Subject: Compact position servo for our robotics catalogue

Hello,

We sell joints and brackets from a catalogue to university labs, schools and small workshops that build arms, walking robots and exoskeletons. They keep asking for a strong metal-cased position servo. We expect to sell 600 a year and want to buy at about €300 each.

It must lift 5 kg on a 100 mm lever in service (4.9 N·m) and reach 19.6 N·m at stall for up to a second. The lever then puts 196 N across the output. We need 120° of travel and 333°/s at 24 V without load. It has to know its angle at switch-on without a reference move. With the supply off, users must be able to turn the joint by hand; it need not hold.

Our horns have a 25-tooth, 11.8 mm spline, a hub 9 mm deep and an M5 centre screw. Our brackets have a 65 × 34 mm opening with four fixing holes of 6.2 mm on 76.5 × 21 mm. The case passes through the opening and is fixed by those holes. We can cut a notch in a long side for the lead; tell us its size.

Overall, please stay within 95 mm long, 40 mm wide and 105 mm high, including the output and lead exit but not the lead itself. Mass should be under 550 g, because each joint carries the next.

Supply is 12 to 24 V. The command is a 500 to 2,500 µs pulse, repeated at 50 to 333 Hz, at 3.3 or 5 V. Some units go outdoors, so we need IP42 and operation from -40 to 85 °C.

Customers will open it to renew the grease. That should take ordinary hex keys, and the gears should stay in place when they do.

Regards,
Product manager, robot components

---

**What 19.6 N·m asks of a 34 mm opening**

The stall torque sizes the teeth, shafts and bearings; the 4.9 N·m service load sizes the heat. The bracket opening limits the case below the ears, so I make it 64 × 33 mm, with 0.5 mm clearance a side.

A strain-wave reducer for this torque is typically about 50 mm across. It won't pass the opening, and it would take much of a €300 price. A worm could be narrow, but may not turn by hand with the supply off. Spur gears meet both needs.

**Four stages, folded over the motor**

The motor is a bought brushless inrunner, 28 mm across and 35 mm long, turning 13,300 rpm at 24 V. The ratio is 81/16 × 83/13 × 36/12 × 32/13 = 239, so the output turns at 13,300 / 239 × 6 = 334°/s.

Three stages would be simpler. But with 2.46 : 1 kept in the last, the other two need 9.85 : 1 each. A 13-tooth pinion then needs a 128-tooth wheel, 39 mm across at module 0.3. That is too wide for the opening and, with walls round it, for the 40 mm limit above.

The train is about 58 mm long in plan. A motor beside it would bring that to 86 mm, against an opening of 65 mm. So the motor stands under the gears at the end away from the output. The first and third gears share one centre line, and the second gear lies almost over the motor.

**Torque from winding to horn**

The driver limits the winding to 7 A, where the motor gives 0.113 N·m. Stall needs 19.6 / (0.113 × 239) = 73 % efficiency, or 92 % a stage if shared equally. On that basis the first, second and third gears carry 0.53, 3.1 and 8.6 N·m.

The modules grow with the load: 0.3, 0.3, 0.6 and 0.8 mm. The last mesh carries 19.6 N·m / 12.8 mm = 1,530 N over a face of 10.3 mm. I estimate about 2,000 MPa on the worst flank at stall, still to be tested. That calls for case-hardened 16MnCr5. Pinions are shifted out by 0.4 module, which avoids undercut at 12 and 13 teeth, and wheels are shifted in by as much.

A hob can't cut a small pinion close beside a large wheel, so these are separate pieces. The first and third wheels sit on splines made from the pinion's own teeth, with retaining compound. The second sits on a hexagon and is staked, because its pinion must first pass through a bearing.

**A pin held at both ends**

The third gear turns at only 137 rpm, and its pinion's root is 9 mm across, which leaves little room for ball bearings inside. It runs greased on a hardened 5 mm pin. Its two tooth forces push the same way: 1,530 N and 8.6 N·m / 10.8 mm = 800 N, together 2,330 N.

They act 9.6 mm below the cover's support. Held only there, the pin would see 2,330 N × 9.6 mm = 22 N·m, or about 1,800 MPa. I therefore add a bearing plate just under the gear. Held at both ends, with the load spread over 17.8 mm, the pin sees about 520 MPa at its grease groove. A hardened insert carries its upper end in the cover.

The plate is 7.4 mm thick. Only 0.74 mm of metal stands between the pin's seat and the output bearing's, and 0.14 mm at their chamfered mouths, so it is 7075-T6 and not the softer 6061.

**Output shaft and bearings**

Shaft, gear and horn spline are one piece, so no joint between them has to carry 19.6 N·m. The neck under the spline is 10.4 mm across with a 4.2 mm pilot hole inside; stall puts 91 MPa of shear there.

Two 6901 bearings stand 25 mm apart, one each side of the gear. The lower takes about 1,050 N from the teeth and 94 N from the horn. Against a static rating of 1,460 N that is a safety of 1.3. A 626 and a flanged F686 carry the second gear, and two MR93 the first.

**Angle at switch-on**

A sensor on the motor can't tell which of many turns it is in. A magnet under the output shaft is read by a chip, without contact or wear. A brass cup keeps the magnet 2.4 mm clear of the steel shaft. Travel is limited to ±60° in the controller.

**A milled case that sheds heat**

The case is a gear cover, a body and a base in 6061-T6, tumbled and anodised. Steel would weigh nearly three times as much, against a 550 g limit. Die casting suits the shapes, but dies at perhaps €30,000 would add €50 to each servo in the first year. At 600 a year I mill from billet. Pockets therefore have rounded corners and open from one side or the other.

The ears belong to the cover, are 3 mm thick and have a rib each. At stall the lever's 196 N acts up to 117 mm from the middle of the fixing holes. That puts 196 N × 117 mm / (4 × 39.7 mm) = 144 N sideways on each screw, and 49 N of direct load on top, so under 195 N.

Holding 4.9 N·m takes up to 0.028 N·m at the motor, or 1.74 A, and makes 3.1 Ω × 1.74² = 9.4 W in the winding. The close motor bore takes this heat to the grooved body. After a second at stall the current limit falls to 2 A, and a thermistor cuts the bridge at 120 °C. That would drop a held load, so the low-side MOSFETs then short the winding and let it sink slowly.

**Board and wiring**

The FR4 driver board lies under the motor. Its six MOSFETs face down and press on silicone pads in the base. A PET sheet insulates the board from the motor. Two 18 AWG supply cores and one signal core leave through a grommet that sits half in the body and half in the base, with a cable tie inside as strain relief. The bracket needs a notch 13 mm wide and 8 mm deep, centred 13 mm from the case's middle toward the output.

**Building and greasing it**

The motor goes in from below. The first gear, the loaded bearing plate, the output shaft and the third gear follow from above. Two dowels lead the cover down before it reaches any bearing. The boards then go in from below, and the base closes the case; the cables lie in loops, so the driver board is plugged 45 mm off its posts.

To renew the grease, the user takes the servo off its bracket, removes the horn and undoes four M3 screws with a 2.5 mm hex key. The O-ring holds the upper output bearing on the shaft, and the gears stay in the body. The first two meshes lie under the plate, which comes out only after two more screws and further dismantling. Two 2 mm holes in it, over the rims of the first and second wheels, therefore let a grease syringe in. Once the cover is back, the output's 120° turn these wheels 15.7 and 2.5 times, which takes the grease round to every tooth.

**Check against the brief**

- Stall torque, 19.6 N·m: missed at 12 V, where 12 V / 3.1 Ω = 3.9 A gives only about 11 N·m. At 24 V it is to be tested, and holds only with a cool winding: above about 47 °C its resistance passes 24 V / 7 A = 3.4 Ω. It also needs 73 % efficiency; bearing safety is only 1.3 and flank stress is high. There is no slip clutch, so the shock of a walking robot's step has to be worked out for the teeth. Full torque at 12 V, or warm, needs a motor of equal torque per ampere but under 12 V / 7 A = 1.7 Ω when hot, MOSFETs and leads included, at some cost in price and mass. Still to be checked are whether one fits the 28 × 35 mm room, what torque its hot magnets lose, and whether the teeth stand its braking: shorted at full speed it passes 24 V / 1.7 Ω = 14 A, twice the limit.
- Service load, 5 kg at 100 mm: within the 2 A limit by calculation; temperature to be tested.
- Speed: likely missed. The 334°/s calculated at 24 V without load leaves out drag in the gears and O-ring, and 0.03 A to overcome it uses up the 0.4 % margin. The ratio must come down a little, or the winding be faster, and the stall current be worked out anew; to be tested.
- Travel: met, 120°, by the controller only. There is no mechanical stop. In an exoskeleton a controller fault could overbend a limb, so the output needs hard stops just beyond ±60° that withstand stall; their room has to be worked out. The model below still lacks these stops, the new motor, the change for speed, the angle chip and the connectors for -40 °C, and all hold up its release.
- Angle at switch-on: the magnet turns with the output, so 120° stays within the one turn a chip can read. The chip isn't in the model yet; it has to be chosen and tested.
- Turning by hand when off: to be tested for effort; nothing locks the train.
- Horn and bracket: met in size, with the notch above: 25 teeth on 11.8 mm, 10 mm long for the 9 mm hub, an M5 thread, and 6.2 mm holes on 76.5 × 21 mm. The spline's flanks must still be matched to one of your horns.
- Supply and command: to be tested; the driver board's circuit is only specified so far.
- Size: met, 86 × 34.8 × 94.1 mm over ears, grommet and spline.
- Mass: met as drawn, 478 g by my sum of the pieces against 550 g. The new motor and the stops must add less than 72 g; the first units must be weighed.
- IP42: to be tested. The case joints are flat faces without gaskets.
- -40 to 85 °C: a long hold at full service load is likely missed at 85 °C. About 0.02 m² of case in still air, at 10 W/m²K, can warm 47 K, which passes the 120 °C cut-out. In a 25 °C room the case would pass 72 °C, as a hot winding resists more, and could burn a hand; with the new motor's 1.7 Ω × 1.74² = 5.1 W it warms only 26 K. At 85 °C that still makes 111 °C, with the winding hotter yet, so the bracket must be metal and draw heat off too; a long hold on it is to be tested there. The nitrile O-ring is ordered in a grade made for -40 °C, and still needs a cold test. The JST SH connectors are rated only from -25 to 85 °C, so a type with a wider range must replace them, and a grease for -40 °C has to be chosen.
- Greasing: met for the last two meshes. The first two take fresh grease through the plate's holes, but the plate must come out to clean off the old, so a full renewal is missed there. Would fresh grease alone do for these two? If not, the plate must be redesigned to lift out with its gears in place.
- Price: not costed; quotes for 600 a year must be set against your €300 before release. Milling without dies, hobbed spur gears and standard bearings serve it.

Backlash is about 0.45° by estimate and is to be measured.

design.py (build123d, millimetres) builds the pieces and their assembly, and ends with product, the parts list, where each made piece names the folder of its shop programs. Its other words: bodies: what moves as one, the first standing still; joins: how the copies of a body hold; joints: a tree, each at 0 in the pose drawn; flexible: thin and springy; couples: gears, screws, belts and cables; cables: drawn only; order: each copy with the way it comes from, and how far; show: about six seconds of the product at work; set: formed after fitting; yearly: how many are made in a year; spec: the ratings, loads, sizes and flows of such a product; drives: what moves each axis; tools: tool points with their payload. Part 1 of 2:

FILE: design.py
"""Brushless position servo, 200 kg cm: milled case, four spur stages (239 : 1), six ball bearings, magnetic encoder."""

import math

from build123d import *


# Case
CASE_L, CASE_W, CORNER_R = 64, 33, 2.8
BASE_H, BODY_H, COVER_H = 12.7, 47.4, 21
SEAM = 0.25  # chamfer on each edge of a case joint
LEAD_IN = 0.3  # chamfer at the mouth of seats and on the ends of shafts
WALL = 1.5
CORNER_CUT, INSIDE_R = 8.6, 4.2  # the inside's corners go round the case screws
OUTPUT_X = 16.8

# Gear cover
TOP_CHAMFER = 1.8
BOSS_D, BOSS_H, BOSS_CHAMFER, BOSS_HOLE = 24, 3, 1.5, 12.5
EAR_SPAN, EAR_T, EAR_R = 86, 3, 5
EAR_CHAMFER_FROM = 34.5  # the chamfer on the ears stops a cutter's radius short of the wall
MOUNT_PITCH, MOUNT_D = (76.5, 21), 6.2
RIB_W, RIB_L, RIB_H, RIB_BLEND = 3, 9.4, 12.5, 3
RECESS_R, RECESS_DEPTH = 3.1, 5
COVER_SCREW_PITCH = (CASE_L - 2 * CORNER_R, CASE_W - 2 * CORNER_R)
CEILING = 14  # depth of the gear pocket
POCKET_FROM, POCKET_TO, POCKET_R = -30, 4.5, 10  # room for the second and third gears
GLAND_D, GLAND_LEAD_IN, BOSS_LIP = 13.8, 0.4, 1.3  # O-ring gland, and the metal left over it

# Body
GROOVES, GROOVE_PITCH, GROOVE_W, GROOVE_DEPTH = 7, 5, 0.5, 0.25
LEDGE_DEPTH, DECK_DEPTH, DECK_T = 12.1, 15, 3.5  # the bearing plate's ledge and the motor deck
GEAR_ROOM = 0.45  # round the wheels
WELL_D, HOLDER_HOLE = 23, 9.5  # round the magnet holder
CHIP_ROOM_D, CHIP_ROOM_H = 13, 2.5  # for the encoder chip, under the deck
LIP_H, LIP_PLAY, LIP_T = 1.5, 0.1, 1  # the lip that enters the base
BAY_FROM, BAY_CORNER, CHANNEL_W = 1, 14.3, 17  # plug bay, and the way of the motor's leads into it
POST_D, POST_H = 4.4, 6.7
POSTS = [(-2, 11.5), (-2, -11.5), (25.4, 7)]  # carry the driver board
LEAD_X, GROMMET_ROOM, GROMMET_ROOM_R = 13, (16, 8, 7), 2.1  # the lead leaves through the back face

# Base
FINS, FIN_PITCH, FIN_GROOVE_W, FIN_GROOVE_DEPTH = 15, 4, 2, 0.7
FLOOR_T, PAD_SEAT_DEPTH, PAD_PLAY = 2, 0.2, 0.1
BASE_SCREW_PITCH, BASE_CBORE_DEPTH = (57.2, 26.2), 3.5

# Bearing plate
PLATE_T, PLATE_PLAY, WHEEL_ROOM_H = 7.4, 0.1, 4  # the second wheel runs in its underside
PLATE_SCREWS, NOTCH_W, NOTCH_DEPTH = [(-8.1, -13), (-8.1, 13)], 6, 1.2  # their heads lie in notches
GREASE_HOLES, GREASE_HOLE_D = [(-1.2, 11.7), (-27.5, 0)], 2  # for a syringe, over the rims of the first and second wheels
DOWELS = [(7.2, -12.7), (7.2, 12.7)]  # pressed through the plate; they enter the cover 2 before any bearing does
DOWEL_D, DOWEL_L, DOWEL_DROP, DOWEL_END_ROOM = 2.5, 24, 4, 0.3  # ISO 8734 m6; DOWEL_DROP stands out under the plate
DOWEL_SEAT, DOWEL_HOLE, DOWEL_SLOTS = 2.49, 2.52, (0, 0.3)  # body and cover each have a round hole and a short slot

# Screws, ISO 4762. Thread: pitch, head diameter, key, clearance hole, counterbore
SCREWS = {2: (0.4, 3.8, 1.5, 2.2, 4.1), 2.5: (0.45, 4.5, 2, 2.7, 4.8), 3: (0.5, 5.5, 2.5, 3.2, 6)}
COVER_SCREW, COVER_THREAD = (3, 25), 10.5  # length and thread depth
BASE_SCREW, BASE_THREAD = (2.5, 16), 8
PLATE_SCREW, PLATE_THREAD = (2, 10), 4.5
MOTOR_SCREW, MOTOR_THREAD = (2.5, 8), 5
BOARD_SCREW, POST_THREAD = (2, 5), 4.5
PILOT_PAST, REAM_STOCK = 1.3, 0.2  # drills go on past taps and reamers, and stay under a reamer's size
DRILL_POINT = 0.18  # in diameters, at 140 degrees

# Ball bearings: bore, outside, width. Static safety at stall, with the horn's force: 6901 1.3, 626 1.4, F686 2, MR93 1.3
OUTPUT_BEARING, SECOND_BEARING, FIRST_BEARING = (12, 24, 6), (6, 19, 6), (3, 9, 2.5)  # 6901, 626, MR93
TAIL_BEARING, TAIL_FLANGE = (6, 13, 3.5), (15, 1)  # F686, under the second pinion's teeth
OUTPUT_RELIEF, SECOND_RELIEF, FIRST_RELIEF, RELIEF_DEPTH = 21, 16, 7.5, 0.2  # shoulders touch outer rings only
SEAT_GRIP, SEAT_PLAY = 0.005, 0.01  # seats are K7 where a tool reaches the outer ring, and H7, a slip fit, where none does
JOURNAL_FIT = 0.005  # lower journals are k5, pressed; upper ones g5, and slide in
OUTPUT_SEAT, FIRST_SEAT = (bearing[1] + SEAT_PLAY for bearing in (OUTPUT_BEARING, FIRST_BEARING))
SECOND_SEAT, TAIL_SEAT = (bearing[1] - SEAT_GRIP for bearing in (SECOND_BEARING, TAIL_BEARING))
OUTPUT_JOURNALS, SECOND_JOURNALS, FIRST_JOURNALS = ((bearing[0] + JOURNAL_FIT, bearing[0] - JOURNAL_FIT) for bearing in (OUTPUT_BEARING, SECOND_BEARING, FIRST_BEARING))
END_PLAY = 0.15  # of each shaft
PRESS = 0.02  # interference of the gear pin's foot and its insert

# Gear train, from the motor on: module, pinion teeth, wheel teeth, the wheel's face. At stall no flank bears more than 1970 MPa, no root 730
STAGES = [(0.3, 16, 81, 2), (0.3, 13, 83, 3.5), (0.6, 12, 36, 7), (0.8, 13, 32, 10.3)]
PRESSURE_ANGLE, SHIFT = 20, 0.4  # pinions are shifted out and wheels in
THINNING = 0.02  # each tooth is so much thinner; with the gear pin's play the output has 0.45 degrees of backlash
CASE_DEPTH = 0.2  # in modules, so that the tips keep a tough core
PINIONS = [(m, z, SHIFT) for m, z, _, _ in STAGES]
WHEELS = [(m, z, -SHIFT) for m, _, z, _ in STAGES]
FACES = [stage[3] for stage in STAGES]
CENTRES = [m * (pinion + wheel) / 2 for m, pinion, wheel, _ in STAGES]
RATIOS = [wheel / pinion for _, pinion, wheel, _ in STAGES]
CENTRE_X = OUTPUT_X - CENTRES[3]  # the first and third gears stand one over the other
SECOND_X = CENTRE_X - CENTRES[2]
MOTOR_X = CENTRE_X - CENTRES[0]
BOND_GAP = 0.03  # a wheel drives by its form, and retaining compound fills this gap
FIRST_STUB, THIRD_STUB = (3.6, 4.2, 2), (10, 11, 4)  # the pinion's topped teeth are its wheel's spline: bore (clear of the root fillets), tips, the broach's facets on a flank or top
SHIM_D, SHIM_T = 6, 0.5  # DIN 988; the pressed bearing under it keeps the first wheel on
HEX_AF, HEX_R, HUB_D, HUB_L, STAKE_D = 5, 0.6, 8, 4.7, 6.6  # the second wheel's seat; its soft end is staked into a countersink
JOURNAL_SHORT = 0.2  # journals end inside their bearings
UNDERCUT_W, UNDERCUT_DEPTH = 0.5, 0.1  # relief at each shoulder that is ground or seats a splined wheel
MOTOR_PINION_L, MOTOR_FLAT = 4, 1.2  # bonded on the motor's shaft, and driven by its flat

# The third gear's pin; its foot is a cup that holds the first gear's upper bearing
PIN_D, PIN_PLAY, PIN_FILLET = 5, 0.02, 0.4
GREASE_GROOVE_W, GREASE_GROOVE_DEPTH = 2, 0.15  # half way up the gear, where the pin bears least
CUP_D, CUP_H, CUP_BORE, CUP_DEPTH, CUP_LEAD_IN = 10.5, 3.5, 9.02, 2.55, 0.2
LAND_D, LAND_H = 8.6, 0.5  # the gear's thrust face
INSERT_D, INSERT_DEPTH, INSERT_PROUD = 7.5, 5.5, 0.4  # hardened bush in the cover, and the upper thrust face; pressing closes it 0.006

# Output shaft
SPLINE_TEETH, SPLINE_D, SPLINE_OUT, SPLINE_CHAMFER = 25, 11.8, 10, 0.4  # servo horn spline, 25T x 11.8
SPLINE_GROOVE_W, SPLINE_GROOVE_DEPTH = 0.86, 0.55  # hobbed with involute flanks, drawn as half ellipses
HORN_THREAD, HORN_PITCH, HORN_CSK = 5, 0.8, 6
HORN_DEPTH = 10
NECK_D, NECK_L = 10.4, 3.6  # the O-ring runs here, and the spline's hob runs out
STEM_D, COLLAR_D, COLLAR_H, GEAR_FILLET = 13, 14, 0.8, 0.5
ORING_BORE, ORING_CORD = 10, 2

# Encoder magnet and holder
MAGNET_D, MAGNET_H, MAGNET_Z, GLUE_GAP = 6, 2.5, 2.8, 0.05  # MAGNET_Z: its face over the encoder board
HOLDER_D, HOLDER_FLOOR = 9, 0.4  # the magnet is potted on this floor, and can't drop out
SPIGOT_D, SPIGOT_L, SPIGOT_PRESS = 8, 5, 0.04  # the spigot is h8, and its seat is ground H6 after hardening
SPIGOT_HOLE_D, SPIGOT_HOLE_DEPTH = 7.8, 21  # the deep hole saves weight

# Motor
MOTOR_D, MOTOR_L, MOTOR_PLAY = 28, 35, 0.2
MOTOR_SHAFT_D, MOTOR_SHAFT_L, MOTOR_PILOT_D, MOTOR_PILOT_H, MOTOR_SCREW_PITCH = 3, 6, 10, 1.5, 16
ROTOR_D, ROTOR_L, AIR_GAP = 13, 23, 0.4
OUTLET, OUTLET_Y, OUTLET_Z = (1.6, 8, 3.2), -3, 2.6  # where its leads leave the can

# Boards and plugs
BOARD_T, BOARD_PLAY = 1.6, 0.5
ENCODER_L, ENCODER_W, ENCODER_SCREW_PITCH, ENCODER_TURN = 24, 11, 18, -45
LOW_SIDE, HIGH_SIDE, MOSFET_PITCH = (3.3, 3.3, 0.9), (3.3, 3.3, 1.05), 4.2  # LFPAK33, PowerPAK 1212-8
BRIDGE_Y, LOW_SIDE_X, HIGH_SIDE_X = -2, 5, 14.2  # the three half bridges, under the board
PAD, PAD_R = (5, 14, 2), 1.5  # thermal pad before it is squeezed
SHEET_D, SHEET_T = 27, 0.25  # insulation under the motor
POWER_PITCH, POWER_PIN_HOLE, POWER_SOCKET_H, POWER_PLUG_H = 3, 1.02, 9.9, 7.7  # Molex Micro-Fit 3.0
MOTOR_SHELL, LEAD_SHELL = (-2.47, 1.9, 12.65), (-3.97, 3.4, 10.16)  # Micro-Fit 43650-0315 and 43045-0412: back, front, length
MOTOR_PEGS, LEAD_PEGS = (-1.96, 6, 1.27), (2.44, 4.5, 1.02)  # their locating pegs: x, y, hole
CATCH, LATCH, LATCH_W = 1.4, 3.3, 3.4  # how far the header's catch and the plug's latch stand out in front
SIGNAL_PITCH, SIGNAL_SOCKET, SIGNAL_PLUG_H, SIGNAL_GRIP = 1, (2.9, 4.25), 2, 0.02  # JST SH
MOTOR_SOCKET_AT, LEAD_SOCKET_AT = (10, BRIDGE_Y), (21.4, -3.2)
HALL_SOCKET_AT, SENSOR_SOCKET_AT = (7, -11.6), (16, -11.6)
GROMMET_HOLE, GROMMET_BORE, GROMMET_D, GROMMET_FLANGE, LEAD_D = 8, 5, 12, 1.8, 5.4  # the lead squeezes the grommet's wall 13 %
# The panel's opening is 65 x 34, with a notch 13 wide and 8 deep at LEAD_X for the grommet and the lead
TIE_W, TIE_T, TIE_HEAD = 2.5, 1, (5, 4.7, 3.6)
LEAD_PLUG_AT = (-20, 42)

# Levels over the underside
Z_JOINT = BASE_H + BODY_H
Z_TOP = Z_JOINT + COVER_H
Z_CEILING = Z_JOINT + CEILING
Z_PLATE = Z_JOINT - LEDGE_DEPTH
Z_PLATE_TOP = Z_PLATE + PLATE_T
Z_DECK = Z_JOINT - DECK_DEPTH
Z_MOTOR = Z_DECK - DECK_T
Z_BOARD_TOP = BASE_H - POST_H
Z_BOARD = Z_BOARD_TOP - BOARD_T
Z_ENCODER = Z_MOTOR - BOARD_T
Z_MAGNET = Z_MOTOR + MAGNET_Z
Z_FIRST = Z_DECK + SHIM_T  # each gear's lower shoulder
Z_SECOND = Z_PLATE_TOP + TAIL_FLANGE[1]
Z_THIRD = Z_PLATE_TOP + LAND_H
Z_OUTPUT = Z_PLATE_TOP - LEAD_IN
Z_CUP = Z_PLATE_TOP - CUP_H
Z_INSERT = Z_CEILING - INSERT_PROUD
Z_DOWEL = Z_PLATE - DOWEL_DROP
Z_SPLINE_END = Z_TOP + BOSS_H + SPLINE_OUT

# Lengths that follow from the levels
BAY_DEPTH = Z_MOTOR - BASE_H
BODY_DOWEL_DEPTH = DOWEL_DROP + DOWEL_END_ROOM
COVER_DOWEL_DEPTH = Z_DOWEL + DOWEL_L - Z_JOINT + DOWEL_END_ROOM
FIRST_SPAN = Z_CUP - Z_FIRST - END_PLAY
SECOND_SPAN = Z_CEILING - Z_SECOND - END_PLAY
SECOND_TAIL = Z_SECOND - Z_PLATE
THIRD_L = Z_INSERT - Z_THIRD - END_PLAY
INSERT_L = INSERT_DEPTH + INSERT_PROUD
PIN_L = Z_CEILING + INSERT_DEPTH - JOURNAL_SHORT - Z_CUP
OUTPUT_SPAN = Z_CEILING - Z_OUTPUT - END_PLAY
LOWER_JOURNAL_L = OUTPUT_BEARING[2] - JOURNAL_SHORT
NECK_FROM = OUTPUT_SPAN + OUTPUT_BEARING[2]
SHAFT_END = Z_SPLINE_END - Z_OUTPUT
HOLDER_L = Z_OUTPUT - LOWER_JOURNAL_L - Z_MAGNET + HOLDER_FLOOR

UP = (Align.CENTER, Align.CENTER, Align.MIN)
DOWN = (Align.CENTER, Align.CENTER, Align.MAX)
FLIP = (180, 0, 0)


def corners(pitch):
    return [(i * pitch[0] / 2, j * pitch[1] / 2) for i in (-1, 1) for j in (-1, 1)]


COVER_SCREWS, BASE_SCREWS, MOUNT_HOLES = corners(COVER_SCREW_PITCH), corners(BASE_SCREW_PITCH), corners(MOUNT_PITCH)
MOTOR_SCREWS = [(MOTOR_X, side * MOTOR_SCREW_PITCH / 2) for side in (-1, 1)]
ENCODER_SCREWS = [(OUTPUT_X + side * ENCODER_SCREW_PITCH / 2 * math.cos(math.radians(ENCODER_TURN)),
                   side * ENCODER_SCREW_PITCH / 2 * math.sin(math.radians(ENCODER_TURN))) for side in (-1, 1)]
MOSFET_ROWS = [BRIDGE_Y + row * MOSFET_PITCH for row in (-1, 0, 1)]


def at(points, z, turn=(0, 0, 0)):
    return Locations(*[Location((x, y, z), turn) for x, y in points])


def clearance(screw):
    return SCREWS[screw[0]][3]


def counterbore(screw):
    return SCREWS[screw[0]][4]


# Outlines

def case_outline():
    with BuildSketch() as outline:
        RectangleRounded(CASE_L, CASE_W, CORNER_R)
    return outline.sketch


def inside_outline(inset=0):
    """The case's inside, with its corners cut round the screws; inset makes it smaller all round."""
    with BuildSketch() as outline:
        Rectangle(CASE_L - 2 * WALL, CASE_W - 2 * WALL)
        chamfer(outline.vertices(), CORNER_CUT)
        fillet(outline.vertices(), INSIDE_R)
        if inset:
            offset(amount=-inset)
    return outline.sketch


def ear_outline():
    with BuildSketch() as outline:
        RectangleRounded(EAR_SPAN, CASE_W, EAR_R)
    return outline.sketch


def rib_outline():
    """The cover's upright part with both ribs, from above."""
    with BuildSketch() as outline:
        RectangleRounded(CASE_L, CASE_W, CORNER_R)
        Rectangle(CASE_L + 2 * RIB_L, RIB_W)
        fillet([v for v in outline.vertices() if abs(v.Y) < RIB_W and abs(v.X) < CASE_L / 2 + 1], RIB_BLEND)
    return outline.sketch


def corner_recesses(wider=0):
    with BuildSketch() as outline:
        with Locations(*[(x + math.copysign(RECESS_R, x), y + math.copysign(RECESS_R, y)) for x, y in COVER_SCREWS]):
            RectangleRounded(4 * RECESS_R + 2 * wider, 4 * RECESS_R + 2 * wider, RECESS_R + wider)
    return outline.sketch


def wheel_room(stage):
    return tip_d(WHEELS[stage]) + 2 * GEAR_ROOM


def cover_pocket():
    with BuildSketch() as outline:
        with Locations(((POCKET_FROM + POCKET_TO) / 2, 0)):
            RectangleRounded(POCKET_TO - POCKET_FROM, CASE_W - 2 * WALL, POCKET_R)
        for x, d in ((CENTRE_X, wheel_room(2)), (OUTPUT_X, wheel_room(3))):
            with Locations((x, 0)):
                Circle(d / 2)
    return outline.sketch


def pad_seats():
    with BuildSketch() as outline:
        with Locations((LOW_SIDE_X, BRIDGE_Y), (HIGH_SIDE_X, BRIDGE_Y)):
            RectangleRounded(PAD[0] + 2 * PAD_PLAY, PAD[1] + 2 * PAD_PLAY, PAD_R + PAD_PLAY)
    return outline.sketch


def deck_pocket():
    with BuildSketch() as outline:
        for x, d in ((SECOND_X, wheel_room(1)), (CENTRE_X, wheel_room(0)), (OUTPUT_X, WELL_D)):
            with Locations((x, 0)):
                Circle(d / 2)
    return outline.sketch


def bay_outline():
    """The motor's bore, the plug bay and the channel between them."""
    x, y = CASE_L / 2 - WALL - LIP_T, CASE_W / 2 - WALL - LIP_T
    with BuildSketch() as outline:
        Polygon((BAY_FROM, -y), (x - CORNER_CUT, -y), (x, CORNER_CUT - y), (x, y - BAY_CORNER), (x - BAY_CORNER, y), (BAY_FROM, y), align=None)
        fillet(outline.vertices(), INSIDE_R)
        with Locations((MOTOR_X, 0)):
            Circle((MOTOR_D + MOTOR_PLAY) / 2)
        Rectangle(CHANNEL_W, CHANNEL_W)
        fillet([v for v in outline.vertices() if abs(abs(v.Y) - CHANNEL_W / 2) < 0.01], 1)
    return outline.sketch


def grommet_room():
    with BuildSketch() as outline:
        with Locations((LEAD_X, CASE_W / 2 - WALL)):
            RectangleRounded(*GROMMET_ROOM[:2], GROMMET_ROOM_R, align=(Align.CENTER, Align.MAX))
    return outline.sketch


# Involute teeth; a gear is (module, teeth, profile shift)

def tip_d(gear):
    module, teeth, shift = gear
    return module * (teeth + 2 + 2 * shift)


def half_tooth(gear, radius, wider=0):
    """Half the angle of a tooth at that radius, in degrees."""
    module, teeth, shift = gear
    alpha = math.radians(PRESSURE_ANGLE)
    thickness = module * (math.pi / 2 + 2 * shift * math.tan(alpha)) - THINNING + wider
    roll = math.acos(min(1, module * teeth / 2 * math.cos(alpha) / radius))
    return math.degrees(thickness / (module * teeth) + math.tan(alpha) - alpha - math.tan(roll) + roll)


def polar(radius, angle):
    return radius * math.cos(math.radians(angle)), radius * math.sin(math.radians(angle))


def gear_outline(gear, turn=0):
    """The first tooth points along +x; turn moves it on by that share of a pitch."""
    module, teeth, shift = gear
    pitch, tip = 360 / teeth, tip_d(gear) / 2
    root = tip - 2.25 * module
    foot = max(module * teeth / 2 * math.cos(math.radians(PRESSURE_ANGLE)), root + 0.35 * module)
    radii = [foot + (tip - foot) * k / 4 for k in range(5)]
    with BuildLine() as tooth:
        rising = Spline([polar(r, -half_tooth(gear, r)) for r in radii])
        falling = Spline([polar(r, half_tooth(gear, r)) for r in reversed(radii)])
        ThreePointArc(rising @ 1, (tip, 0), falling @ 0)
        ThreePointArc(falling @ 1, polar(root, pitch / 2), polar(foot, pitch - half_tooth(gear, foot)))
    with BuildSketch() as outline:
        with BuildLine():
            add([edge.rotate(Axis.Z, (k + turn) * pitch) for k in range(teeth) for edge in tooth.edges()])
        make_face()
    return outline.sketch


def spline_socket(pinion, stub):
    """Corners of the broached hole that fits a pinion's topped teeth: it centres on their tops, and drives by their flanks."""
    inner, outer, facets = stub[0] / 2, (stub[1] + BOND_GAP) / 2, stub[2]
    radii = [inner + (outer - inner) * k / facets for k in range(facets + 1)]
    rising = [(r, -half_tooth(pinion, r, BOND_GAP)) for r in radii]
    top = [(outer, half_tooth(pinion, outer, BOND_GAP) * (2 * k / facets - 1)) for k in range(1, facets)]
    groove = [*rising, *top, *[(r, -angle) for r, angle in reversed(rising)]]
    return [polar(r, angle + k * 360 / pinion[1]) for k in range(pinion[1]) for r, angle in groove]


def journal(d, shoulder, end):
    """Half section (radius, z) of a ground journal, from its undercut to its chamfered end."""
    way, r = math.copysign(1, end - shoulder), d / 2
    return [(r - UNDERCUT_DEPTH, shoulder), (r - UNDERCUT_DEPTH, shoulder + way * UNDERCUT_W), (r, shoulder + way * UNDERCUT_W),
            (r, end - way * LEAD_IN), (r - LEAD_IN, end)]


def wheel_shoulder(stub, shoulder, way):
    """Half section (radius, z) of the relief between a shoulder and the spline that runs that way from it."""
    return [(stub - UNDERCUT_DEPTH, shoulder), (stub - UNDERCUT_DEPTH, shoulder + way * UNDERCUT_W), (stub, shoulder + way * UNDERCUT_W)]


def half_section(points):
    with BuildSketch(Plane.XZ) as section:
        Polygon(*points, align=None)
    return section.sketch


def seat(d, depth, relief_d, relief_depth):
    """Half section of a bearing seat that opens upward at z = 0, with its lead-in and the relief under its shoulder."""
    return half_section([(0, 0), (d / 2 + LEAD_IN, 0), (d / 2, -LEAD_IN), (d / 2, -depth), (relief_d / 2, -depth),
                         (relief_d / 2, -depth - relief_depth), (0, -depth - relief_depth)])


def seat_cutter(d, depth, relief_d, relief_depth=RELIEF_DEPTH):
    with BuildPart() as cutter:
        revolve(seat(d, depth, relief_d, relief_depth), Axis.Z)
    return cutter.part


def blind_hole(d, depth, pilot_d):
    """A tapped or reamed hole down from z = 0, with the drilled pilot that goes on below it."""
    with BuildPart() as cutter:
        Cylinder(d / 2, depth, align=DOWN)
        Cylinder(pilot_d / 2, depth + PILOT_PAST, align=DOWN)
    return cutter.part


def tapped_hole(screw, depth):
    return blind_hole(screw[0], depth, screw[0] - SCREWS[screw[0]][0])


def dowel_hole(depth, slot):
    """A reamed hole down from z = 0, drawn out along y by slot, with its lead-in."""
    with BuildPart() as cutter:
        add(blind_hole(DOWEL_HOLE, depth, DOWEL_D - REAM_STOCK))
        for width, down, taper in ((DOWEL_HOLE, depth, 0), (DOWEL_HOLE + 2 * LEAD_IN, LEAD_IN, 45)):
            with BuildSketch():
                SlotCenterToCenter(slot, width, rotation=90)
            extrude(amount=-down, taper=taper)
    return cutter.part


# Case

def make_gear_cover():
    """Origin: the middle of the joint face."""
    with BuildPart() as cover:
        extrude(case_outline(), COVER_H)
        chamfer(cover.edges().group_by(Axis.Z)[-1], TOP_CHAMFER)
        with BuildPart() as ears:
            extrude(ear_outline(), EAR_T)
            chamfer(ears.edges().group_by(Axis.Z)[-1], SEAM)
            Box(2 * EAR_CHAMFER_FROM, CASE_W, EAR_T, align=UP)
        chamfer(cover.edges().group_by(Axis.Z)[0], SEAM)
        with BuildPart():  # the ribs, sloped from the end walls down to the ears
            with BuildSketch(Plane.XZ):
                Polygon((-CASE_L / 2 - RIB_L, EAR_T), (CASE_L / 2 + RIB_L, EAR_T), (CASE_L / 2, EAR_T + RIB_H), (-CASE_L / 2, EAR_T + RIB_H), align=None)
            extrude(amount=CASE_W, both=True)
            extrude(rib_outline(), COVER_H, mode=Mode.INTERSECT)
        with Locations((OUTPUT_X, 0, COVER_H)):
            Cylinder(BOSS_D / 2, BOSS_H, align=UP)
        chamfer(cover.edges().group_by(Axis.Z)[-1], BOSS_CHAMFER)
        extrude(Plane.XY.offset(COVER_H) * corner_recesses(), -RECESS_DEPTH, mode=Mode.SUBTRACT)  # for the screw heads
        extrude(Plane.XY.offset(COVER_H) * corner_recesses(SEAM), -SEAM, taper=45, mode=Mode.SUBTRACT)
        with at(COVER_SCREWS, COVER_H):
            Hole(clearance(COVER_SCREW) / 2)
        with at(MOUNT_HOLES, EAR_T):
            CounterSinkHole(MOUNT_D / 2, MOUNT_D / 2 + SEAM, counter_sink_angle=90)
        extrude(cover_pocket(), CEILING, mode=Mode.SUBTRACT)
        for x, cutter in ((OUTPUT_X, seat_cutter(OUTPUT_SEAT, OUTPUT_BEARING[2], OUTPUT_RELIEF)), (SECOND_X, seat_cutter(SECOND_SEAT, SECOND_BEARING[2], SECOND_RELIEF))):
            with at([(x, 0)], CEILING, FLIP):
                add(cutter, mode=Mode.SUBTRACT)
        with Locations((CENTRE_X, 0, CEILING)):  # seat of the pin's insert
            Cylinder(INSERT_D / 2, INSERT_DEPTH, align=UP, mode=Mode.SUBTRACT)
            Cone(INSERT_D / 2 + LEAD_IN, INSERT_D / 2, LEAD_IN, align=UP, mode=Mode.SUBTRACT)
        with Locations((OUTPUT_X, 0, 0)):
            Cylinder(GLAND_D / 2, COVER_H + BOSS_H - BOSS_LIP, align=UP, mode=Mode.SUBTRACT)
            Cylinder(BOSS_HOLE / 2, COVER_H + BOSS_H, align=UP, mode=Mode.SUBTRACT)
        with Locations((OUTPUT_X, 0, CEILING + OUTPUT_BEARING[2] + RELIEF_DEPTH)):
            Cone(GLAND_D / 2 + GLAND_LEAD_IN, GLAND_D / 2, GLAND_LEAD_IN, align=UP, mode=Mode.SUBTRACT)
        for dowel, slot in zip(DOWELS, DOWEL_SLOTS):
            with at([dowel], 0, FLIP):
                add(dowel_hole(COVER_DOWEL_DEPTH, slot), mode=Mode.SUBTRACT)
    return cover.part


def make_body():
    """Origin: the middle of the face that the base closes."""
    ledge, deck = BODY_H - LEDGE_DEPTH, BODY_H - DECK_DEPTH
    with BuildPart() as body:
        extrude(case_outline(), BODY_H)
        chamfer(body.edges().group_by(Axis.Z)[0] + body.edges().group_by(Axis.Z)[-1], SEAM)
        with BuildSketch(*[Plane.XY.offset(k * GROOVE_PITCH) for k in range(1, GROOVES + 1)]):  # cooling grooves
            Rectangle(CASE_L + 1, CASE_W + 1)
            RectangleRounded(CASE_L - 2 * GROOVE_DEPTH, CASE_W - 2 * GROOVE_DEPTH, CORNER_R - GROOVE_DEPTH, mode=Mode.SUBTRACT)
        extrude(amount=GROOVE_W / 2, both=True, mode=Mode.SUBTRACT)

        # Gear side
        extrude(Plane.XY.offset(BODY_H) * inside_outline(), -LEDGE_DEPTH, mode=Mode.SUBTRACT)
        extrude(Plane.XY.offset(BODY_H) * deck_pocket(), -DECK_DEPTH, mode=Mode.SUBTRACT)
        with Locations((CENTRE_X, 0, deck)):
            add(seat_cutter(FIRST_SEAT, FIRST_BEARING[2], FIRST_RELIEF), mode=Mode.SUBTRACT)
        for points, d in (([(MOTOR_X, 0)], MOTOR_PILOT_D), ([(OUTPUT_X, 0)], HOLDER_HOLE), (MOTOR_SCREWS, clearance(MOTOR_SCREW)), (ENCODER_SCREWS, BOARD_SCREW[0])):
            with at(points, deck):
                Cylinder(d / 2, DECK_T, align=DOWN, mode=Mode.SUBTRACT)
        with at(PLATE_SCREWS, ledge):
            add(tapped_hole(PLATE_SCREW, PLATE_THREAD), mode=Mode.SUBTRACT)
        for dowel, slot in zip(DOWELS, DOWEL_SLOTS):
            with at([dowel], ledge):
                add(dowel_hole(BODY_DOWEL_DEPTH, slot), mode=Mode.SUBTRACT)
        with at(COVER_SCREWS, BODY_H):
            add(tapped_hole(COVER_SCREW, COVER_THREAD), mode=Mode.SUBTRACT)

        # Motor and board side
        extrude(inside_outline(LIP_PLAY), -LIP_H)
        with at(POSTS, 0):
            Cylinder(POST_D / 2, POST_H, align=DOWN)
        extrude(Plane.XY.offset(-LIP_H) * bay_outline(), LIP_H + BAY_DEPTH, mode=Mode.SUBTRACT)
        with Locations((OUTPUT_X, 0, BAY_DEPTH)):
            Cylinder(CHIP_ROOM_D / 2, CHIP_ROOM_H, align=UP, mode=Mode.SUBTRACT)
        extrude(grommet_room(), GROMMET_ROOM[2], mode=Mode.SUBTRACT)
        with Locations((LEAD_X, CASE_W / 2 - WALL - GROMMET_ROOM[1] / 2, 0)):  # the lip stops short of the grommet
            Box(*GROMMET_ROOM[:2], LIP_H, align=DOWN, mode=Mode.SUBTRACT)
        with Locations((LEAD_X, CASE_W / 2, 0)):
            Cylinder(GROMMET_HOLE / 2, 4 * WALL, rotation=(90, 0, 0), mode=Mode.SUBTRACT)
        with at(BASE_SCREWS, 0, FLIP):
            add(tapped_hole(BASE_SCREW, BASE_THREAD), mode=Mode.SUBTRACT)
        with at(POSTS, -POST_H, FLIP):
            add(tapped_hole(BOARD_SCREW, POST_THREAD), mode=Mode.SUBTRACT)
    return body.part


def make_base():
    """Origin: the middle of the underside."""
    with BuildPart() as base:
        extrude(case_outline(), BASE_H)
        extrude(Plane.XY.offset(BASE_H) * inside_outline(), FLOOR_T - BASE_H, mode=Mode.SUBTRACT)
        chamfer(base.edges().group_by(Axis.Z)[-1], SEAM)  # the inner one leads the body's lip in
        extrude(Plane.XY.offset(FLOOR_T) * pad_seats(), -PAD_SEAT_DEPTH, mode=Mode.SUBTRACT)
        with GridLocations(FIN_PITCH, 0, FINS, 1):
            Box(FIN_GROOVE_W, CASE_W, FIN_GROOVE_DEPTH, align=UP, mode=Mode.SUBTRACT)
        with at(BASE_SCREWS, 0):
            Cylinder(clearance(BASE_SCREW) / 2, BASE_H, align=UP, mode=Mode.SUBTRACT)
            Cylinder(counterbore(BASE_SCREW) / 2, BASE_CBORE_DEPTH, align=UP, mode=Mode.SUBTRACT)
        with Locations((LEAD_X, CASE_W / 2, BASE_H)):
            Cylinder(GROMMET_HOLE / 2, 4 * WALL, rotation=(90, 0, 0), mode=Mode.SUBTRACT)
    return base.part


def make_bearing_plate():
    """Carries the output's and the second gear's lower bearings, and the gear pin. Origin: its underside."""
    with BuildPart() as plate:
        extrude(inside_outline(PLATE_PLAY), PLATE_T)
        chamfer(plate.edges().group_by(Axis.Z)[0], LEAD_IN)
        for x, d, depth, relief in ((OUTPUT_X, OUTPUT_SEAT, OUTPUT_BEARING[2] + LEAD_IN, OUTPUT_RELIEF), (CENTRE_X, CUP_D, CUP_H, FIRST_RELIEF)):
            with Locations((x, 0, PLATE_T)):
                add(seat_cutter(d, depth, relief, PLATE_T), mode=Mode.SUBTRACT)
        for points, d in (([(SECOND_X, 0)], TAIL_SEAT), (DOWELS, DOWEL_SEAT), (GREASE_HOLES, GREASE_HOLE_D)):
            with at(points, PLATE_T):
                CounterSinkHole(d / 2, d / 2 + LEAD_IN, counter_sink_angle=90)
        with Locations((SECOND_X, 0, 0)):
            Cylinder(wheel_room(1) / 2, WHEEL_ROOM_H, align=UP, mode=Mode.SUBTRACT)
        with BuildSketch(Plane.XY.offset(PLATE_T)):  # notches for the screw heads
            with Locations(*[(x, y + math.copysign(NOTCH_W / 2, y)) for x, y in PLATE_SCREWS]):
                SlotCenterToCenter(NOTCH_W, NOTCH_W, rotation=90)
        extrude(amount=-NOTCH_DEPTH, mode=Mode.SUBTRACT)
        with at(PLATE_SCREWS, PLATE_T):
            Hole(clearance(PLATE_SCREW) / 2)
    return plate.part


# Gear train

def motor_pinion_bore():
    with BuildSketch() as bore:
        Circle((MOTOR_SHAFT_D + BOND_GAP) / 2)
        with Locations((MOTOR_FLAT + BOND_GAP / 2, 0)):
            Rectangle(1, MOTOR_SHAFT_D, align=(Align.MIN, Align.CENTER), mode=Mode.SUBTRACT)
    return bore.sketch


def make_motor_pinion():
    with BuildPart() as pinion:
        extrude(gear_outline(PINIONS[0]), MOTOR_PINION_L)
        extrude(motor_pinion_bore(), MOTOR_PINION_L, mode=Mode.SUBTRACT)
    return pinion.part


def first_pinion_section():
    stub, tip = FIRST_STUB[1] / 2, tip_d(PINIONS[1]) / 2
    bottom, top = JOURNAL_SHORT - FIRST_BEARING[2] - SHIM_T, FIRST_SPAN + FIRST_BEARING[2] - JOURNAL_SHORT
    return [(0, bottom), *reversed(journal(FIRST_JOURNALS[0], 0, bottom)), (stub, 0), *reversed(wheel_shoulder(stub, FACES[0], -1)),
            (tip, FACES[0]), (tip, FIRST_SPAN), *journal(FIRST_JOURNALS[1], FIRST_SPAN, top), (0, top)]


def tooth_gaps(gear, z, turn=0):
    """What the hob takes away, as a sketch at height z."""
    with BuildSketch(Plane.XY.offset(z)) as gaps:
        Circle(tip_d(gear) / 2 + 1)
        add(gear_outline(gear, turn), mode=Mode.SUBTRACT)
    return gaps.sketch


def make_first_pinion():
    """Origin: the lower shoulder."""
    with BuildPart() as pinion:
        revolve(half_section(first_pinion_section()), Axis.Z)
        extrude(tooth_gaps(PINIONS[1], 0), FIRST_SPAN, mode=Mode.SUBTRACT)
    return pinion.part


def make_first_wheel():
    with BuildPart() as wheel:
        with BuildSketch():
            add(gear_outline(WHEELS[0]))
            Polygon(*spline_socket(PINIONS[1], FIRST_STUB), align=None, mode=Mode.SUBTRACT)
        extrude(amount=FACES[0])
    return wheel.part


def hexagon(across):
    with BuildSketch() as outline:
        RegularPolygon(across / 2, 6, major_radius=False)
        fillet(outline.vertices(), HEX_R)
    return outline.sketch


def second_pinion_section(tail):
    r, top = tip_d(PINIONS[2]) / 2, SECOND_SPAN + SECOND_BEARING[2] - JOURNAL_SHORT
    return [(0, -tail), *reversed(journal(SECOND_JOURNALS[0], 0, -tail)), (r, 0), (r, SECOND_SPAN),
            *journal(SECOND_JOURNALS[1], SECOND_SPAN, top), (0, top)]


def second_pinion_blank(tail):
    """Before staking, with a tail of that length."""
    with BuildPart() as pinion:
        revolve(half_section(second_pinion_section(tail)), Axis.Z)
        extrude(tooth_gaps(PINIONS[2], 0), SECOND_SPAN, mode=Mode.SUBTRACT)
        with BuildSketch(Plane.XY.offset(HUB_L - SECOND_TAIL)):
            Circle(TAIL_BEARING[0])
            add(hexagon(HEX_AF - BOND_GAP), mode=Mode.SUBTRACT)
        extrude(amount=-tail, mode=Mode.SUBTRACT)
    return pinion.part


def make_second_pinion():
    """Its tail passes through the bearing plate, and is staked under the second wheel. Origin: the lower shoulder."""
    with BuildPart() as pinion:
        add(second_pinion_blank(SECOND_TAIL))
        with Locations((0, 0, -SECOND_TAIL)):
            Cone(STAKE_D / 2, 0, STAKE_D / 2, align=UP)
    return pinion.part


def make_second_wheel():
    with BuildPart() as wheel:
        extrude(gear_outline(WHEELS[1]), FACES[1])
        Cylinder(HUB_D / 2, HUB_L, align=UP)
        fillet(wheel.edges().filter_by(GeomType.CIRCLE).sort_by_distance((0, 0, FACES[1]))[0], GEAR_FILLET)
        extrude(hexagon(HEX_AF), HUB_L, mode=Mode.SUBTRACT)
        Cone(STAKE_D / 2, 0, STAKE_D / 2, align=UP, mode=Mode.SUBTRACT)
    return wheel.part


def third_pinion_section():
    bore, tip, stub, shoulder = PIN_D / 2, tip_d(PINIONS[3]) / 2, THIRD_STUB[1] / 2, THIRD_L - FACES[2]
    return [(bore, PIN_FILLET), (bore + PIN_FILLET, 0), (tip - LEAD_IN, 0), (tip, LEAD_IN), (tip, shoulder), *wheel_shoulder(stub, shoulder, 1),
            (stub, THIRD_L - LEAD_IN), (stub - LEAD_IN, THIRD_L), (bore, THIRD_L)]


def make_third_pinion():
    """Runs greased on the gear pin. Origin: its lower end."""
    with BuildPart() as pinion:
        revolve(half_section(third_pinion_section()), Axis.Z)
        extrude(tooth_gaps(PINIONS[3], 0), THIRD_L, mode=Mode.SUBTRACT)
    return pinion.part


def make_third_wheel():
    with BuildPart() as wheel:
        with BuildSketch():
            add(gear_outline(WHEELS[2], 0.5))
            Polygon(*spline_socket(PINIONS[3], THIRD_STUB), align=None, mode=Mode.SUBTRACT)
        extrude(amount=FACES[2])
    return wheel.part


def output_section():
    tip, gear_top, spline_from = tip_d(WHEELS[3]) / 2, COLLAR_H + FACES[3], NECK_FROM + NECK_L
    return [(0, -LOWER_JOURNAL_L), *reversed(journal(OUTPUT_JOURNALS[0], 0, -LOWER_JOURNAL_L)), (COLLAR_D / 2, 0), (COLLAR_D / 2, COLLAR_H),
            (tip, COLLAR_H), (tip, gear_top), (STEM_D / 2, gear_top), (STEM_D / 2, OUTPUT_SPAN), *journal(OUTPUT_JOURNALS[1], OUTPUT_SPAN, NECK_FROM),
            (NECK_D / 2, NECK_FROM), (NECK_D / 2, spline_from), (SPLINE_D / 2 - SPLINE_CHAMFER, spline_from), (SPLINE_D / 2, spline_from + SPLINE_CHAMFER),
            (SPLINE_D / 2, SHAFT_END - SPLINE_CHAMFER), (SPLINE_D / 2 - SPLINE_CHAMFER, SHAFT_END), (0, SHAFT_END)]


def make_output_shaft():
    """Shaft, gear and spline in one piece. Origin: the lower shoulder."""
    with BuildPart() as shaft:
        with BuildSketch(Plane.XZ) as section:
            Polygon(*output_section(), align=None)
            fillet([v for v in section.vertices() if (v.X, v.Y) in ((COLLAR_D / 2, COLLAR_H), (STEM_D / 2, COLLAR_H + FACES[3]))], GEAR_FILLET)
        revolve(axis=Axis.Z)
        extrude(tooth_gaps(WHEELS[3], COLLAR_H, 0.5), FACES[3], mode=Mode.SUBTRACT)
        with BuildSketch(Plane.XY.offset(SHAFT_END)):
            with PolarLocations(SPLINE_D / 2, SPLINE_TEETH):
                Ellipse(SPLINE_GROOVE_DEPTH, SPLINE_GROOVE_W / 2)
        extrude(amount=NECK_FROM + NECK_L - SHAFT_END, mode=Mode.SUBTRACT)
        with Locations((0, 0, SHAFT_END)):
            add(blind_hole(HORN_THREAD, HORN_DEPTH, HORN_THREAD - HORN_PITCH), mode=Mode.SUBTRACT)
            Cone(0, HORN_CSK / 2, HORN_CSK / 2, align=DOWN, mode=Mode.SUBTRACT)
        with at([(0, 0)], -LOWER_JOURNAL_L, FLIP):
            Cylinder(SPIGOT_HOLE_D / 2, SPIGOT_HOLE_DEPTH, align=DOWN, mode=Mode.SUBTRACT)
            with Locations((0, 0, -SPIGOT_HOLE_DEPTH)):  # the drill's point
                Cone(0, SPIGOT_HOLE_D / 2, DRILL_POINT * SPIGOT_HOLE_D, align=DOWN, mode=Mode.SUBTRACT)
            Cylinder(SPIGOT_D / 2, SPIGOT_L + LEAD_IN, align=DOWN, mode=Mode.SUBTRACT)
            Cone(0, SPIGOT_D / 2 + LEAD_IN, SPIGOT_D / 2 + LEAD_IN, align=DOWN, mode=Mode.SUBTRACT)
    return shaft.part


def gear_pin_section():
    r, cup, bore, land = (PIN_D - PIN_PLAY) / 2, (CUP_D + PRESS) / 2, CUP_BORE / 2, CUP_H + LAND_H
    groove = land + (THIRD_L - GREASE_GROOVE_W) / 2
    return [(0, CUP_DEPTH + RELIEF_DEPTH), (FIRST_RELIEF / 2, CUP_DEPTH + RELIEF_DEPTH), (FIRST_RELIEF / 2, CUP_DEPTH), (bore, CUP_DEPTH),
            (bore, CUP_LEAD_IN), (bore + CUP_LEAD_IN, 0), (cup - CUP_LEAD_IN, 0), (cup, CUP_LEAD_IN), (cup, CUP_H),
            (LAND_D / 2, CUP_H), (LAND_D / 2, land), (r, land), (r, groove), (r - GREASE_GROOVE_DEPTH, groove),
            (r - GREASE_GROOVE_DEPTH, groove + GREASE_GROOVE_W), (r, groove + GREASE_GROOVE_W), (r, PIN_L - LEAD_IN), (r - LEAD_IN, PIN_L), (0, PIN_L)]


def make_gear_pin():
    """Origin: the rim of its cup."""
    with BuildPart() as pin:
        with BuildSketch(Plane.XZ) as section:
            Polygon(*gear_pin_section(), align=None)
            fillet(section.vertices().sort_by_distance((PIN_D / 2, CUP_H + LAND_H))[0], PIN_FILLET)
        revolve(axis=Axis.Z)
    return pin.part


def make_pin_insert():
    """Spreads the gear pin's load in the cover. Origin: its thrust face."""
    with BuildPart() as insert:
        Cylinder((INSERT_D + PRESS) / 2, INSERT_L, align=UP)
        chamfer(insert.edges().sort_by(Axis.Z)[-1], LEAD_IN)
        Hole(PIN_D / 2)
        Cone(PIN_D / 2 + LEAD_IN, PIN_D / 2, LEAD_IN, align=UP, mode=Mode.SUBTRACT)
    return insert.part


def make_magnet_holder():
    """A brass cup that keeps the magnet away from the steel shaft. Origin: its underside."""
    with BuildPart() as holder:
        Cylinder(HOLDER_D / 2, HOLDER_L, align=UP)
        Cylinder((SPIGOT_D + SPIGOT_PRESS) / 2, HOLDER_L + SPIGOT_L, align=UP)
        chamfer(holder.edges().group_by(Axis.Z)[0] + holder.edges().group_by(Axis.Z)[-1], LEAD_IN)
        with Locations((0, 0, HOLDER_L + SPIGOT_L)):
            CounterSinkHole((MAGNET_D + GLUE_GAP) / 2, (MAGNET_D + GLUE_GAP) / 2 + LEAD_IN, HOLDER_L + SPIGOT_L - HOLDER_FLOOR, 90)
    return holder.part


# Boards, insulation and pads

def power_pins(columns, rows):
    return [((i - (columns - 1) / 2) * POWER_PITCH, (j - (rows - 1) / 2) * POWER_PITCH) for i in range(columns) for j in range(rows)]


MOTOR_PINS = [(MOTOR_SOCKET_AT[0] + x, MOTOR_SOCKET_AT[1] + y) for x, y in power_pins(1, 3)]
LEAD_PINS = [(LEAD_SOCKET_AT[0] + x, LEAD_SOCKET_AT[1] + y) for x, y in power_pins(2, 2)]


def encoder_outline():
    with BuildSketch() as outline:
        SlotOverall(ENCODER_L, ENCODER_W)
    return outline.sketch


def make_driver_board():
    with BuildPart() as board:
        extrude(inside_outline(BOARD_PLAY), BOARD_T)
        with Locations(*POSTS):
            Hole(clearance(BOARD_SCREW) / 2)
        with Locations(*MOTOR_PINS, *LEAD_PINS):
            Hole(POWER_PIN_HOLE / 2)
        for socket, (x, y, hole) in ((MOTOR_SOCKET_AT, MOTOR_PEGS), (LEAD_SOCKET_AT, LEAD_PEGS)):
            with Locations(socket), Locations((x, y), (x, -y)):
                Hole(hole / 2)
    return board.part


def make_encoder_board():
    with BuildPart() as board:
        extrude(encoder_outline(), BOARD_T)
        with GridLocations(ENCODER_SCREW_PITCH, 0, 2, 1):
            Hole(clearance(BOARD_SCREW) / 2)
    return board.part


def make_insulating_sheet():
    with BuildPart() as sheet:
        Cylinder(SHEET_D / 2, SHEET_T, align=UP)
    return sheet.part


def make_thermal_pad():
    with BuildPart() as pad:
        with BuildSketch():
            RectangleRounded(PAD[0], PAD[1], PAD_R)
        extrude(amount=PAD[2])
    return pad.part


# Bought parts

def make_screw(d, length):
    _, head_d, key, _, _ = SCREWS[d]
    with BuildPart() as screw:
        Cylinder(head_d / 2, d, align=UP)
        fillet(screw.edges().sort_by(Axis.Z)[-1], 0.1 * d)
        Cylinder(d / 2, length, align=DOWN)
        chamfer(screw.edges().sort_by(Axis.Z)[0], 0.12 * d)
        with BuildSketch(Plane.XY.offset(d)):
            RegularPolygon(key / 2, 6, major_radius=False)
        extrude(amount=-0.55 * d, mode=Mode.SUBTRACT)
        with Locations((0, 0, 0.45 * d)):  # the socket's floor is a cone
            Cone(0, 0.48 * key, 0.25 * key, align=DOWN, mode=Mode.SUBTRACT)
    return screw.part


def make_inner_ring(bore, outside, width):
    with BuildPart() as ring:
        Cylinder((bore + 0.32 * (outside - bore)) / 2, width, align=UP)
        Hole(bore / 2)
    return ring.part


def make_outer_ring(bore, outside, width):
    """With its balls and shields."""
    with BuildPart() as ring:
        Cylinder(outside / 2, width, align=UP)
        chamfer(ring.edges().filter_by(GeomType.CIRCLE), LEAD_IN)
        Hole((bore + 0.37 * (outside - bore)) / 2)
    return ring.part


def make_open_ring(bore, outside, width, flange=None):
    """The outer ring of a bearing without shields; its balls and cage lie behind its faces."""
    with BuildPart() as ring:
        Cylinder(outside / 2, width, align=UP)
        chamfer(ring.edges().filter_by(GeomType.CIRCLE), 0.15)
        if flange:
            with Locations((0, 0, width)):
                Cylinder(flange[0] / 2, flange[1], align=DOWN)
        Hole((bore + 0.37 * (outside - bore)) / 2)
        with Locations((0, 0, 0), (0, 0, width)):
            Cylinder((bore + 0.7 * (outside - bore)) / 2, 0.2 * width, mode=Mode.SUBTRACT)
    return ring.part


def make_pin(d, length):
    with BuildPart() as pin:
        Cylinder(d / 2, length, align=UP)
        chamfer(pin.edges().filter_by(GeomType.CIRCLE), 0.08 * d)
    return pin.part


def make_shim():
    with BuildPart() as shim:
        Cylinder(SHIM_D / 2, SHIM_T, align=UP)
        Hole(FIRST_BEARING[0] / 2 + 0.02)
    return shim.part


def make_magnet():
    with BuildPart() as magnet:
        Cylinder(MAGNET_D / 2, MAGNET_H, align=UP)
        chamfer(magnet.edges().filter_by(GeomType.CIRCLE), 0.2)
    return magnet.part


def make_shaft_seal():
    with BuildPart() as ring:
        Torus((ORING_BORE + ORING_CORD) / 2, ORING_CORD / 2)
    return ring.part

def make_motor_stator():
    """Can, windings with their thermistor, Hall sensors and end shields. Origin: the mounting face."""
    with BuildPart() as stator:
        Cylinder(MOTOR_D / 2, MOTOR_L, align=DOWN)
        chamfer(stator.edges().filter_by(GeomType.CIRCLE), 0.5)
        Cylinder(MOTOR_PILOT_D / 2 - 0.02, MOTOR_PILOT_H, align=UP)
        chamfer(stator.edges().sort_by(Axis.Z)[-1], LEAD_IN)
        with Locations((MOTOR_D / 2, OUTLET_Y, OUTLET_Z - MOTOR_L)):
            Box(2 * OUTLET[0], *OUTLET[1:])
        with Locations((0, 0, -MOTOR_L / 2)):
            Cylinder(ROTOR_D / 2 + AIR_GAP, ROTOR_L + 2 * AIR_GAP, mode=Mode.SUBTRACT)
        with Locations((0, 0, MOTOR_PILOT_H)):
            Cylinder(MOTOR_SHAFT_D / 2 + 0.02, MOTOR_L, align=DOWN, mode=Mode.SUBTRACT)
        with GridLocations(0, MOTOR_SCREW_PITCH, 1, 2):
            Cylinder(MOTOR_SCREW[0] / 2, MOTOR_THREAD, align=DOWN, mode=Mode.SUBTRACT)
    return stator.part


def make_motor_rotor():
    with BuildPart() as rotor:
        with Locations((0, 0, MOTOR_SHAFT_L)):
            Cylinder(MOTOR_SHAFT_D / 2, MOTOR_SHAFT_L + MOTOR_L - 2, align=DOWN)
        chamfer(rotor.edges().filter_by(GeomType.CIRCLE), LEAD_IN)
        with Locations((MOTOR_FLAT, 0, MOTOR_SHAFT_L)):
            Box(1, MOTOR_SHAFT_D, MOTOR_PINION_L, align=(Align.MIN, Align.CENTER, Align.MAX), mode=Mode.SUBTRACT)
        with Locations((0, 0, -MOTOR_L / 2)):
            Cylinder(ROTOR_D / 2, ROTOR_L)
    return rotor.part


def make_mosfet(package):
    with BuildPart() as mosfet:
        Box(*package, align=DOWN)
    return mosfet.part


def make_power_socket(columns, rows, shell, pegs):
    """Upright header with a cavity for each contact, two pegs, and the latch's catch on its +x side."""
    back, front, length = shell
    x, y, hole = pegs
    with BuildPart() as socket:
        with Locations(((back + front) / 2, 0)):
            Box(front - back, length, POWER_SOCKET_H, align=UP)
        with Locations((x, y), (x, -y)):
            Cylinder(hole / 2 - 0.03, 1.5 * BOARD_T, align=DOWN)
        with at(power_pins(columns, rows), POWER_SOCKET_H):
            Box(2.6, 2.6, 7, align=DOWN, mode=Mode.SUBTRACT)
        with Locations(*power_pins(columns, rows)):
            Box(0.64, 0.64, 2 * BOARD_T, align=DOWN)
        with BuildSketch(Plane.XZ):
            Polygon((front, POWER_SOCKET_H), (front, POWER_SOCKET_H - 2.5), (front + CATCH, POWER_SOCKET_H - 2.5), align=None)
        extrude(amount=0.7, both=True)
    return socket.part


def make_power_plug(columns, rows, shell):
    """Origin: the face that meets the header."""
    back, front, _ = shell
    arm = front + CATCH + 0.1
    with BuildPart() as plug:
        with Locations(((back + front) / 2, 0)):
            Box(front - back, rows * POWER_PITCH + 0.85, POWER_PLUG_H, align=UP)
        with Locations(*power_pins(columns, rows)):
            Box(2.5, 2.5, 6.8, align=DOWN)
        with BuildSketch(Plane.XZ):  # latch: its root, hook, arm and thumb pad
            Polygon((front, 3), (front, 2), (arm, 2), (arm, -2.55), (arm - 0.7, -2.55), (arm, -4), (arm + 0.8, -4), (arm + 0.8, 4),
                    (front + LATCH, POWER_PLUG_H), (arm + 0.8, POWER_PLUG_H), (arm, 3), align=None)
        extrude(amount=LATCH_W / 2, both=True)
    return plug.part


def make_signal_socket(ways):
    with BuildPart() as socket:
        Box((ways + 2) * SIGNAL_PITCH, *SIGNAL_SOCKET, align=UP)
        with Locations((0, 0.2, SIGNAL_SOCKET[1])):  # off centre, so that the plug fits one way round
            Box((ways + 1) * SIGNAL_PITCH, 1.7, 3, align=DOWN, mode=Mode.SUBTRACT)
    return socket.part


def make_signal_plug(ways):
    """Origin: the face that meets the header."""
    with BuildPart() as plug:
        Box((ways + 2) * SIGNAL_PITCH, SIGNAL_SOCKET[0] - 0.1, SIGNAL_PLUG_H, align=UP)
        with Locations((0, 0.2, 0)):
            Box((ways + 1) * SIGNAL_PITCH + SIGNAL_GRIP, 1.7 + SIGNAL_GRIP, 2.9, align=DOWN)
    return plug.part


def make_grommet():
    """Origin: the middle of its groove."""
    with BuildPart() as grommet:
        with Locations((0, 0, (WALL + GROMMET_FLANGE) / 2), (0, 0, -(WALL + GROMMET_FLANGE) / 2)):
            Cylinder(GROMMET_D / 2, GROMMET_FLANGE)
        fillet(grommet.edges().filter_by(GeomType.CIRCLE), 0.4 * GROMMET_FLANGE)
        Cylinder(GROMMET_HOLE / 2, WALL)
        Hole(GROMMET_BORE / 2)
        fillet(grommet.edges().filter_by(GeomType.CIRCLE).filter_by(lambda edge: abs(edge.radius - GROMMET_BORE / 2) < 0.01), 0.2 * GROMMET_FLANGE)
    return grommet.part


def make_cable_tie():
    """Drawn tight round the lead, which runs along y; its tail is cut flush."""
    r = LEAD_D / 2
    with BuildPart() as tie:
        with Locations((-r - TIE_T / 2, 0, -r - TIE_HEAD[2] / 2)):
            Box(*TIE_HEAD)
            fillet(tie.edges().filter_by(Axis.Z), TIE_HEAD[0] / 5)
            fillet(tie.faces().sort_by(Axis.Z)[0].edges(), TIE_T / 3)
            Box(2 * TIE_T, TIE_W + 0.6, TIE_HEAD[2], mode=Mode.SUBTRACT)
            Box(TIE_T, TIE_W, TIE_HEAD[2])
        with BuildSketch(Plane.XZ):
            Circle(r + TIE_T)
            Rectangle(r + TIE_T, r + TIE_T, align=Align.MAX)
            Circle(r, mode=Mode.SUBTRACT)
            Rectangle(r, r, align=Align.MAX, mode=Mode.SUBTRACT)
        extrude(amount=TIE_W / 2, both=True)
    return tie.part


# Where the bearings, plugs and the lead lie
OUTPUT_SEATS = [(OUTPUT_X, 0, Z_OUTPUT - OUTPUT_BEARING[2]), (OUTPUT_X, 0, Z_CEILING)]
FIRST_SEATS = [(CENTRE_X, 0, Z_DECK - FIRST_BEARING[2]), (CENTRE_X, 0, Z_CUP)]
Z_POWER_PLUG = Z_BOARD_TOP + POWER_SOCKET_H
Z_SIGNAL_PLUG = Z_BOARD_TOP + SIGNAL_SOCKET[1]
GROMMET_Y = (CASE_W - WALL) / 2
TIE_Y = CASE_W / 2 - WALL - GROMMET_FLANGE - TIE_HEAD[1] / 2
ON_ENCODER = Location((OUTPUT_X, 0, Z_ENCODER), (0, 0, ENCODER_TURN))
SIDE_ENTRY = ON_ENCODER * Location((0, 0, -SIGNAL_SOCKET[0] / 2), (90, 0, 0))
LYING = Plane((*LEAD_PLUG_AT, -MOTOR_SHELL[0]), x_dir=(0, 0, 1), z_dir=(1, 0, 0)).location

if __name__ == "__main__":
    cover_screw, base_screw, plate_screw = make_screw(*COVER_SCREW), make_screw(*BASE_SCREW), make_screw(*PLATE_SCREW)
    motor_screw, board_screw = make_screw(*MOTOR_SCREW), make_screw(*BOARD_SCREW)
    output_inner, output_outer = make_inner_ring(*OUTPUT_BEARING), make_outer_ring(*OUTPUT_BEARING)
    first_inner, first_outer = make_inner_ring(*FIRST_BEARING), make_open_ring(*FIRST_BEARING)
    dowel, pad = make_pin(DOWEL_D, DOWEL_L), make_thermal_pad()
    low_side, high_side = make_mosfet(LOW_SIDE), make_mosfet(HIGH_SIDE)
    sensor_socket, sensor_plug, three_way_plug = make_signal_socket(4), make_signal_plug(4), make_power_plug(1, 3, MOTOR_SHELL)
    assembly = Compound(children=[
        Location((0, 0, BASE_H)) * make_body(),  # Body-1
        Location((0, 0, Z_JOINT)) * make_gear_cover(),  # Gear cover-1
        Location((0, 0, 0)) * make_base(),  # Base-1
        Location((0, 0, Z_PLATE)) * make_bearing_plate(),  # Bearing plate-1
        *[Location((x, y, Z_TOP - RECESS_DEPTH)) * cover_screw for x, y in COVER_SCREWS],  # Cover screw
        *[Location((x, y, BASE_CBORE_DEPTH), FLIP) * base_screw for x, y in BASE_SCREWS],  # Base screw
        *[Location((x, y, Z_PLATE_TOP - NOTCH_DEPTH)) * plate_screw for x, y in PLATE_SCREWS],  # Plate screw
        *[Location((x, y, Z_DOWEL)) * dowel for x, y in DOWELS],  # Dowel
        Location((MOTOR_X, 0, Z_MOTOR)) * make_motor_stator(),  # Motor stator-1
        Location((MOTOR_X, 0, Z_MOTOR)) * make_motor_rotor(),  # Motor rotor-1
        *[Location((x, y, Z_DECK)) * motor_screw for x, y in MOTOR_SCREWS],  # Motor screw
        Location((MOTOR_X, 0, Z_MOTOR + MOTOR_SHAFT_L - MOTOR_PINION_L)) * make_motor_pinion(),  # Motor pinion-1
        Location((CENTRE_X, 0, Z_FIRST)) * make_first_pinion(),  # First pinion-1
        Location((CENTRE_X, 0, Z_FIRST)) * make_first_wheel(),  # First wheel-1
        Location((CENTRE_X, 0, Z_DECK)) * make_shim(),  # Shim-1
        Location((SECOND_X, 0, Z_SECOND)) * make_second_pinion(),  # Second pinion-1
        Location((SECOND_X, 0, Z_PLATE)) * make_second_wheel(),  # Second wheel-1
        Location((CENTRE_X, 0, Z_THIRD)) * make_third_pinion(),  # Third pinion-1
        Location((CENTRE_X, 0, Z_THIRD + THIRD_L - FACES[2])) * make_third_wheel(),  # Third wheel-1
        Location((OUTPUT_X, 0, Z_OUTPUT)) * make_output_shaft(),  # Output shaft-1
        Location((CENTRE_X, 0, Z_CUP)) * make_gear_pin(),  # Gear pin-1
        Location((CENTRE_X, 0, Z_INSERT)) * make_pin_insert(),  # Pin insert-1
        *[Location(place) * output_inner for place in OUTPUT_SEATS],  # Output bearing inner ring
        *[Location(place) * output_outer for place in OUTPUT_SEATS],  # Output bearing outer ring
        Location((SECOND_X, 0, Z_CEILING)) * make_inner_ring(*SECOND_BEARING),  # Second bearing inner ring-1
        Location((SECOND_X, 0, Z_CEILING)) * make_outer_ring(*SECOND_BEARING),  # Second bearing outer ring-1
        Location((SECOND_X, 0, Z_SECOND - TAIL_BEARING[2])) * make_inner_ring(*TAIL_BEARING),  # Tail bearing inner ring-1
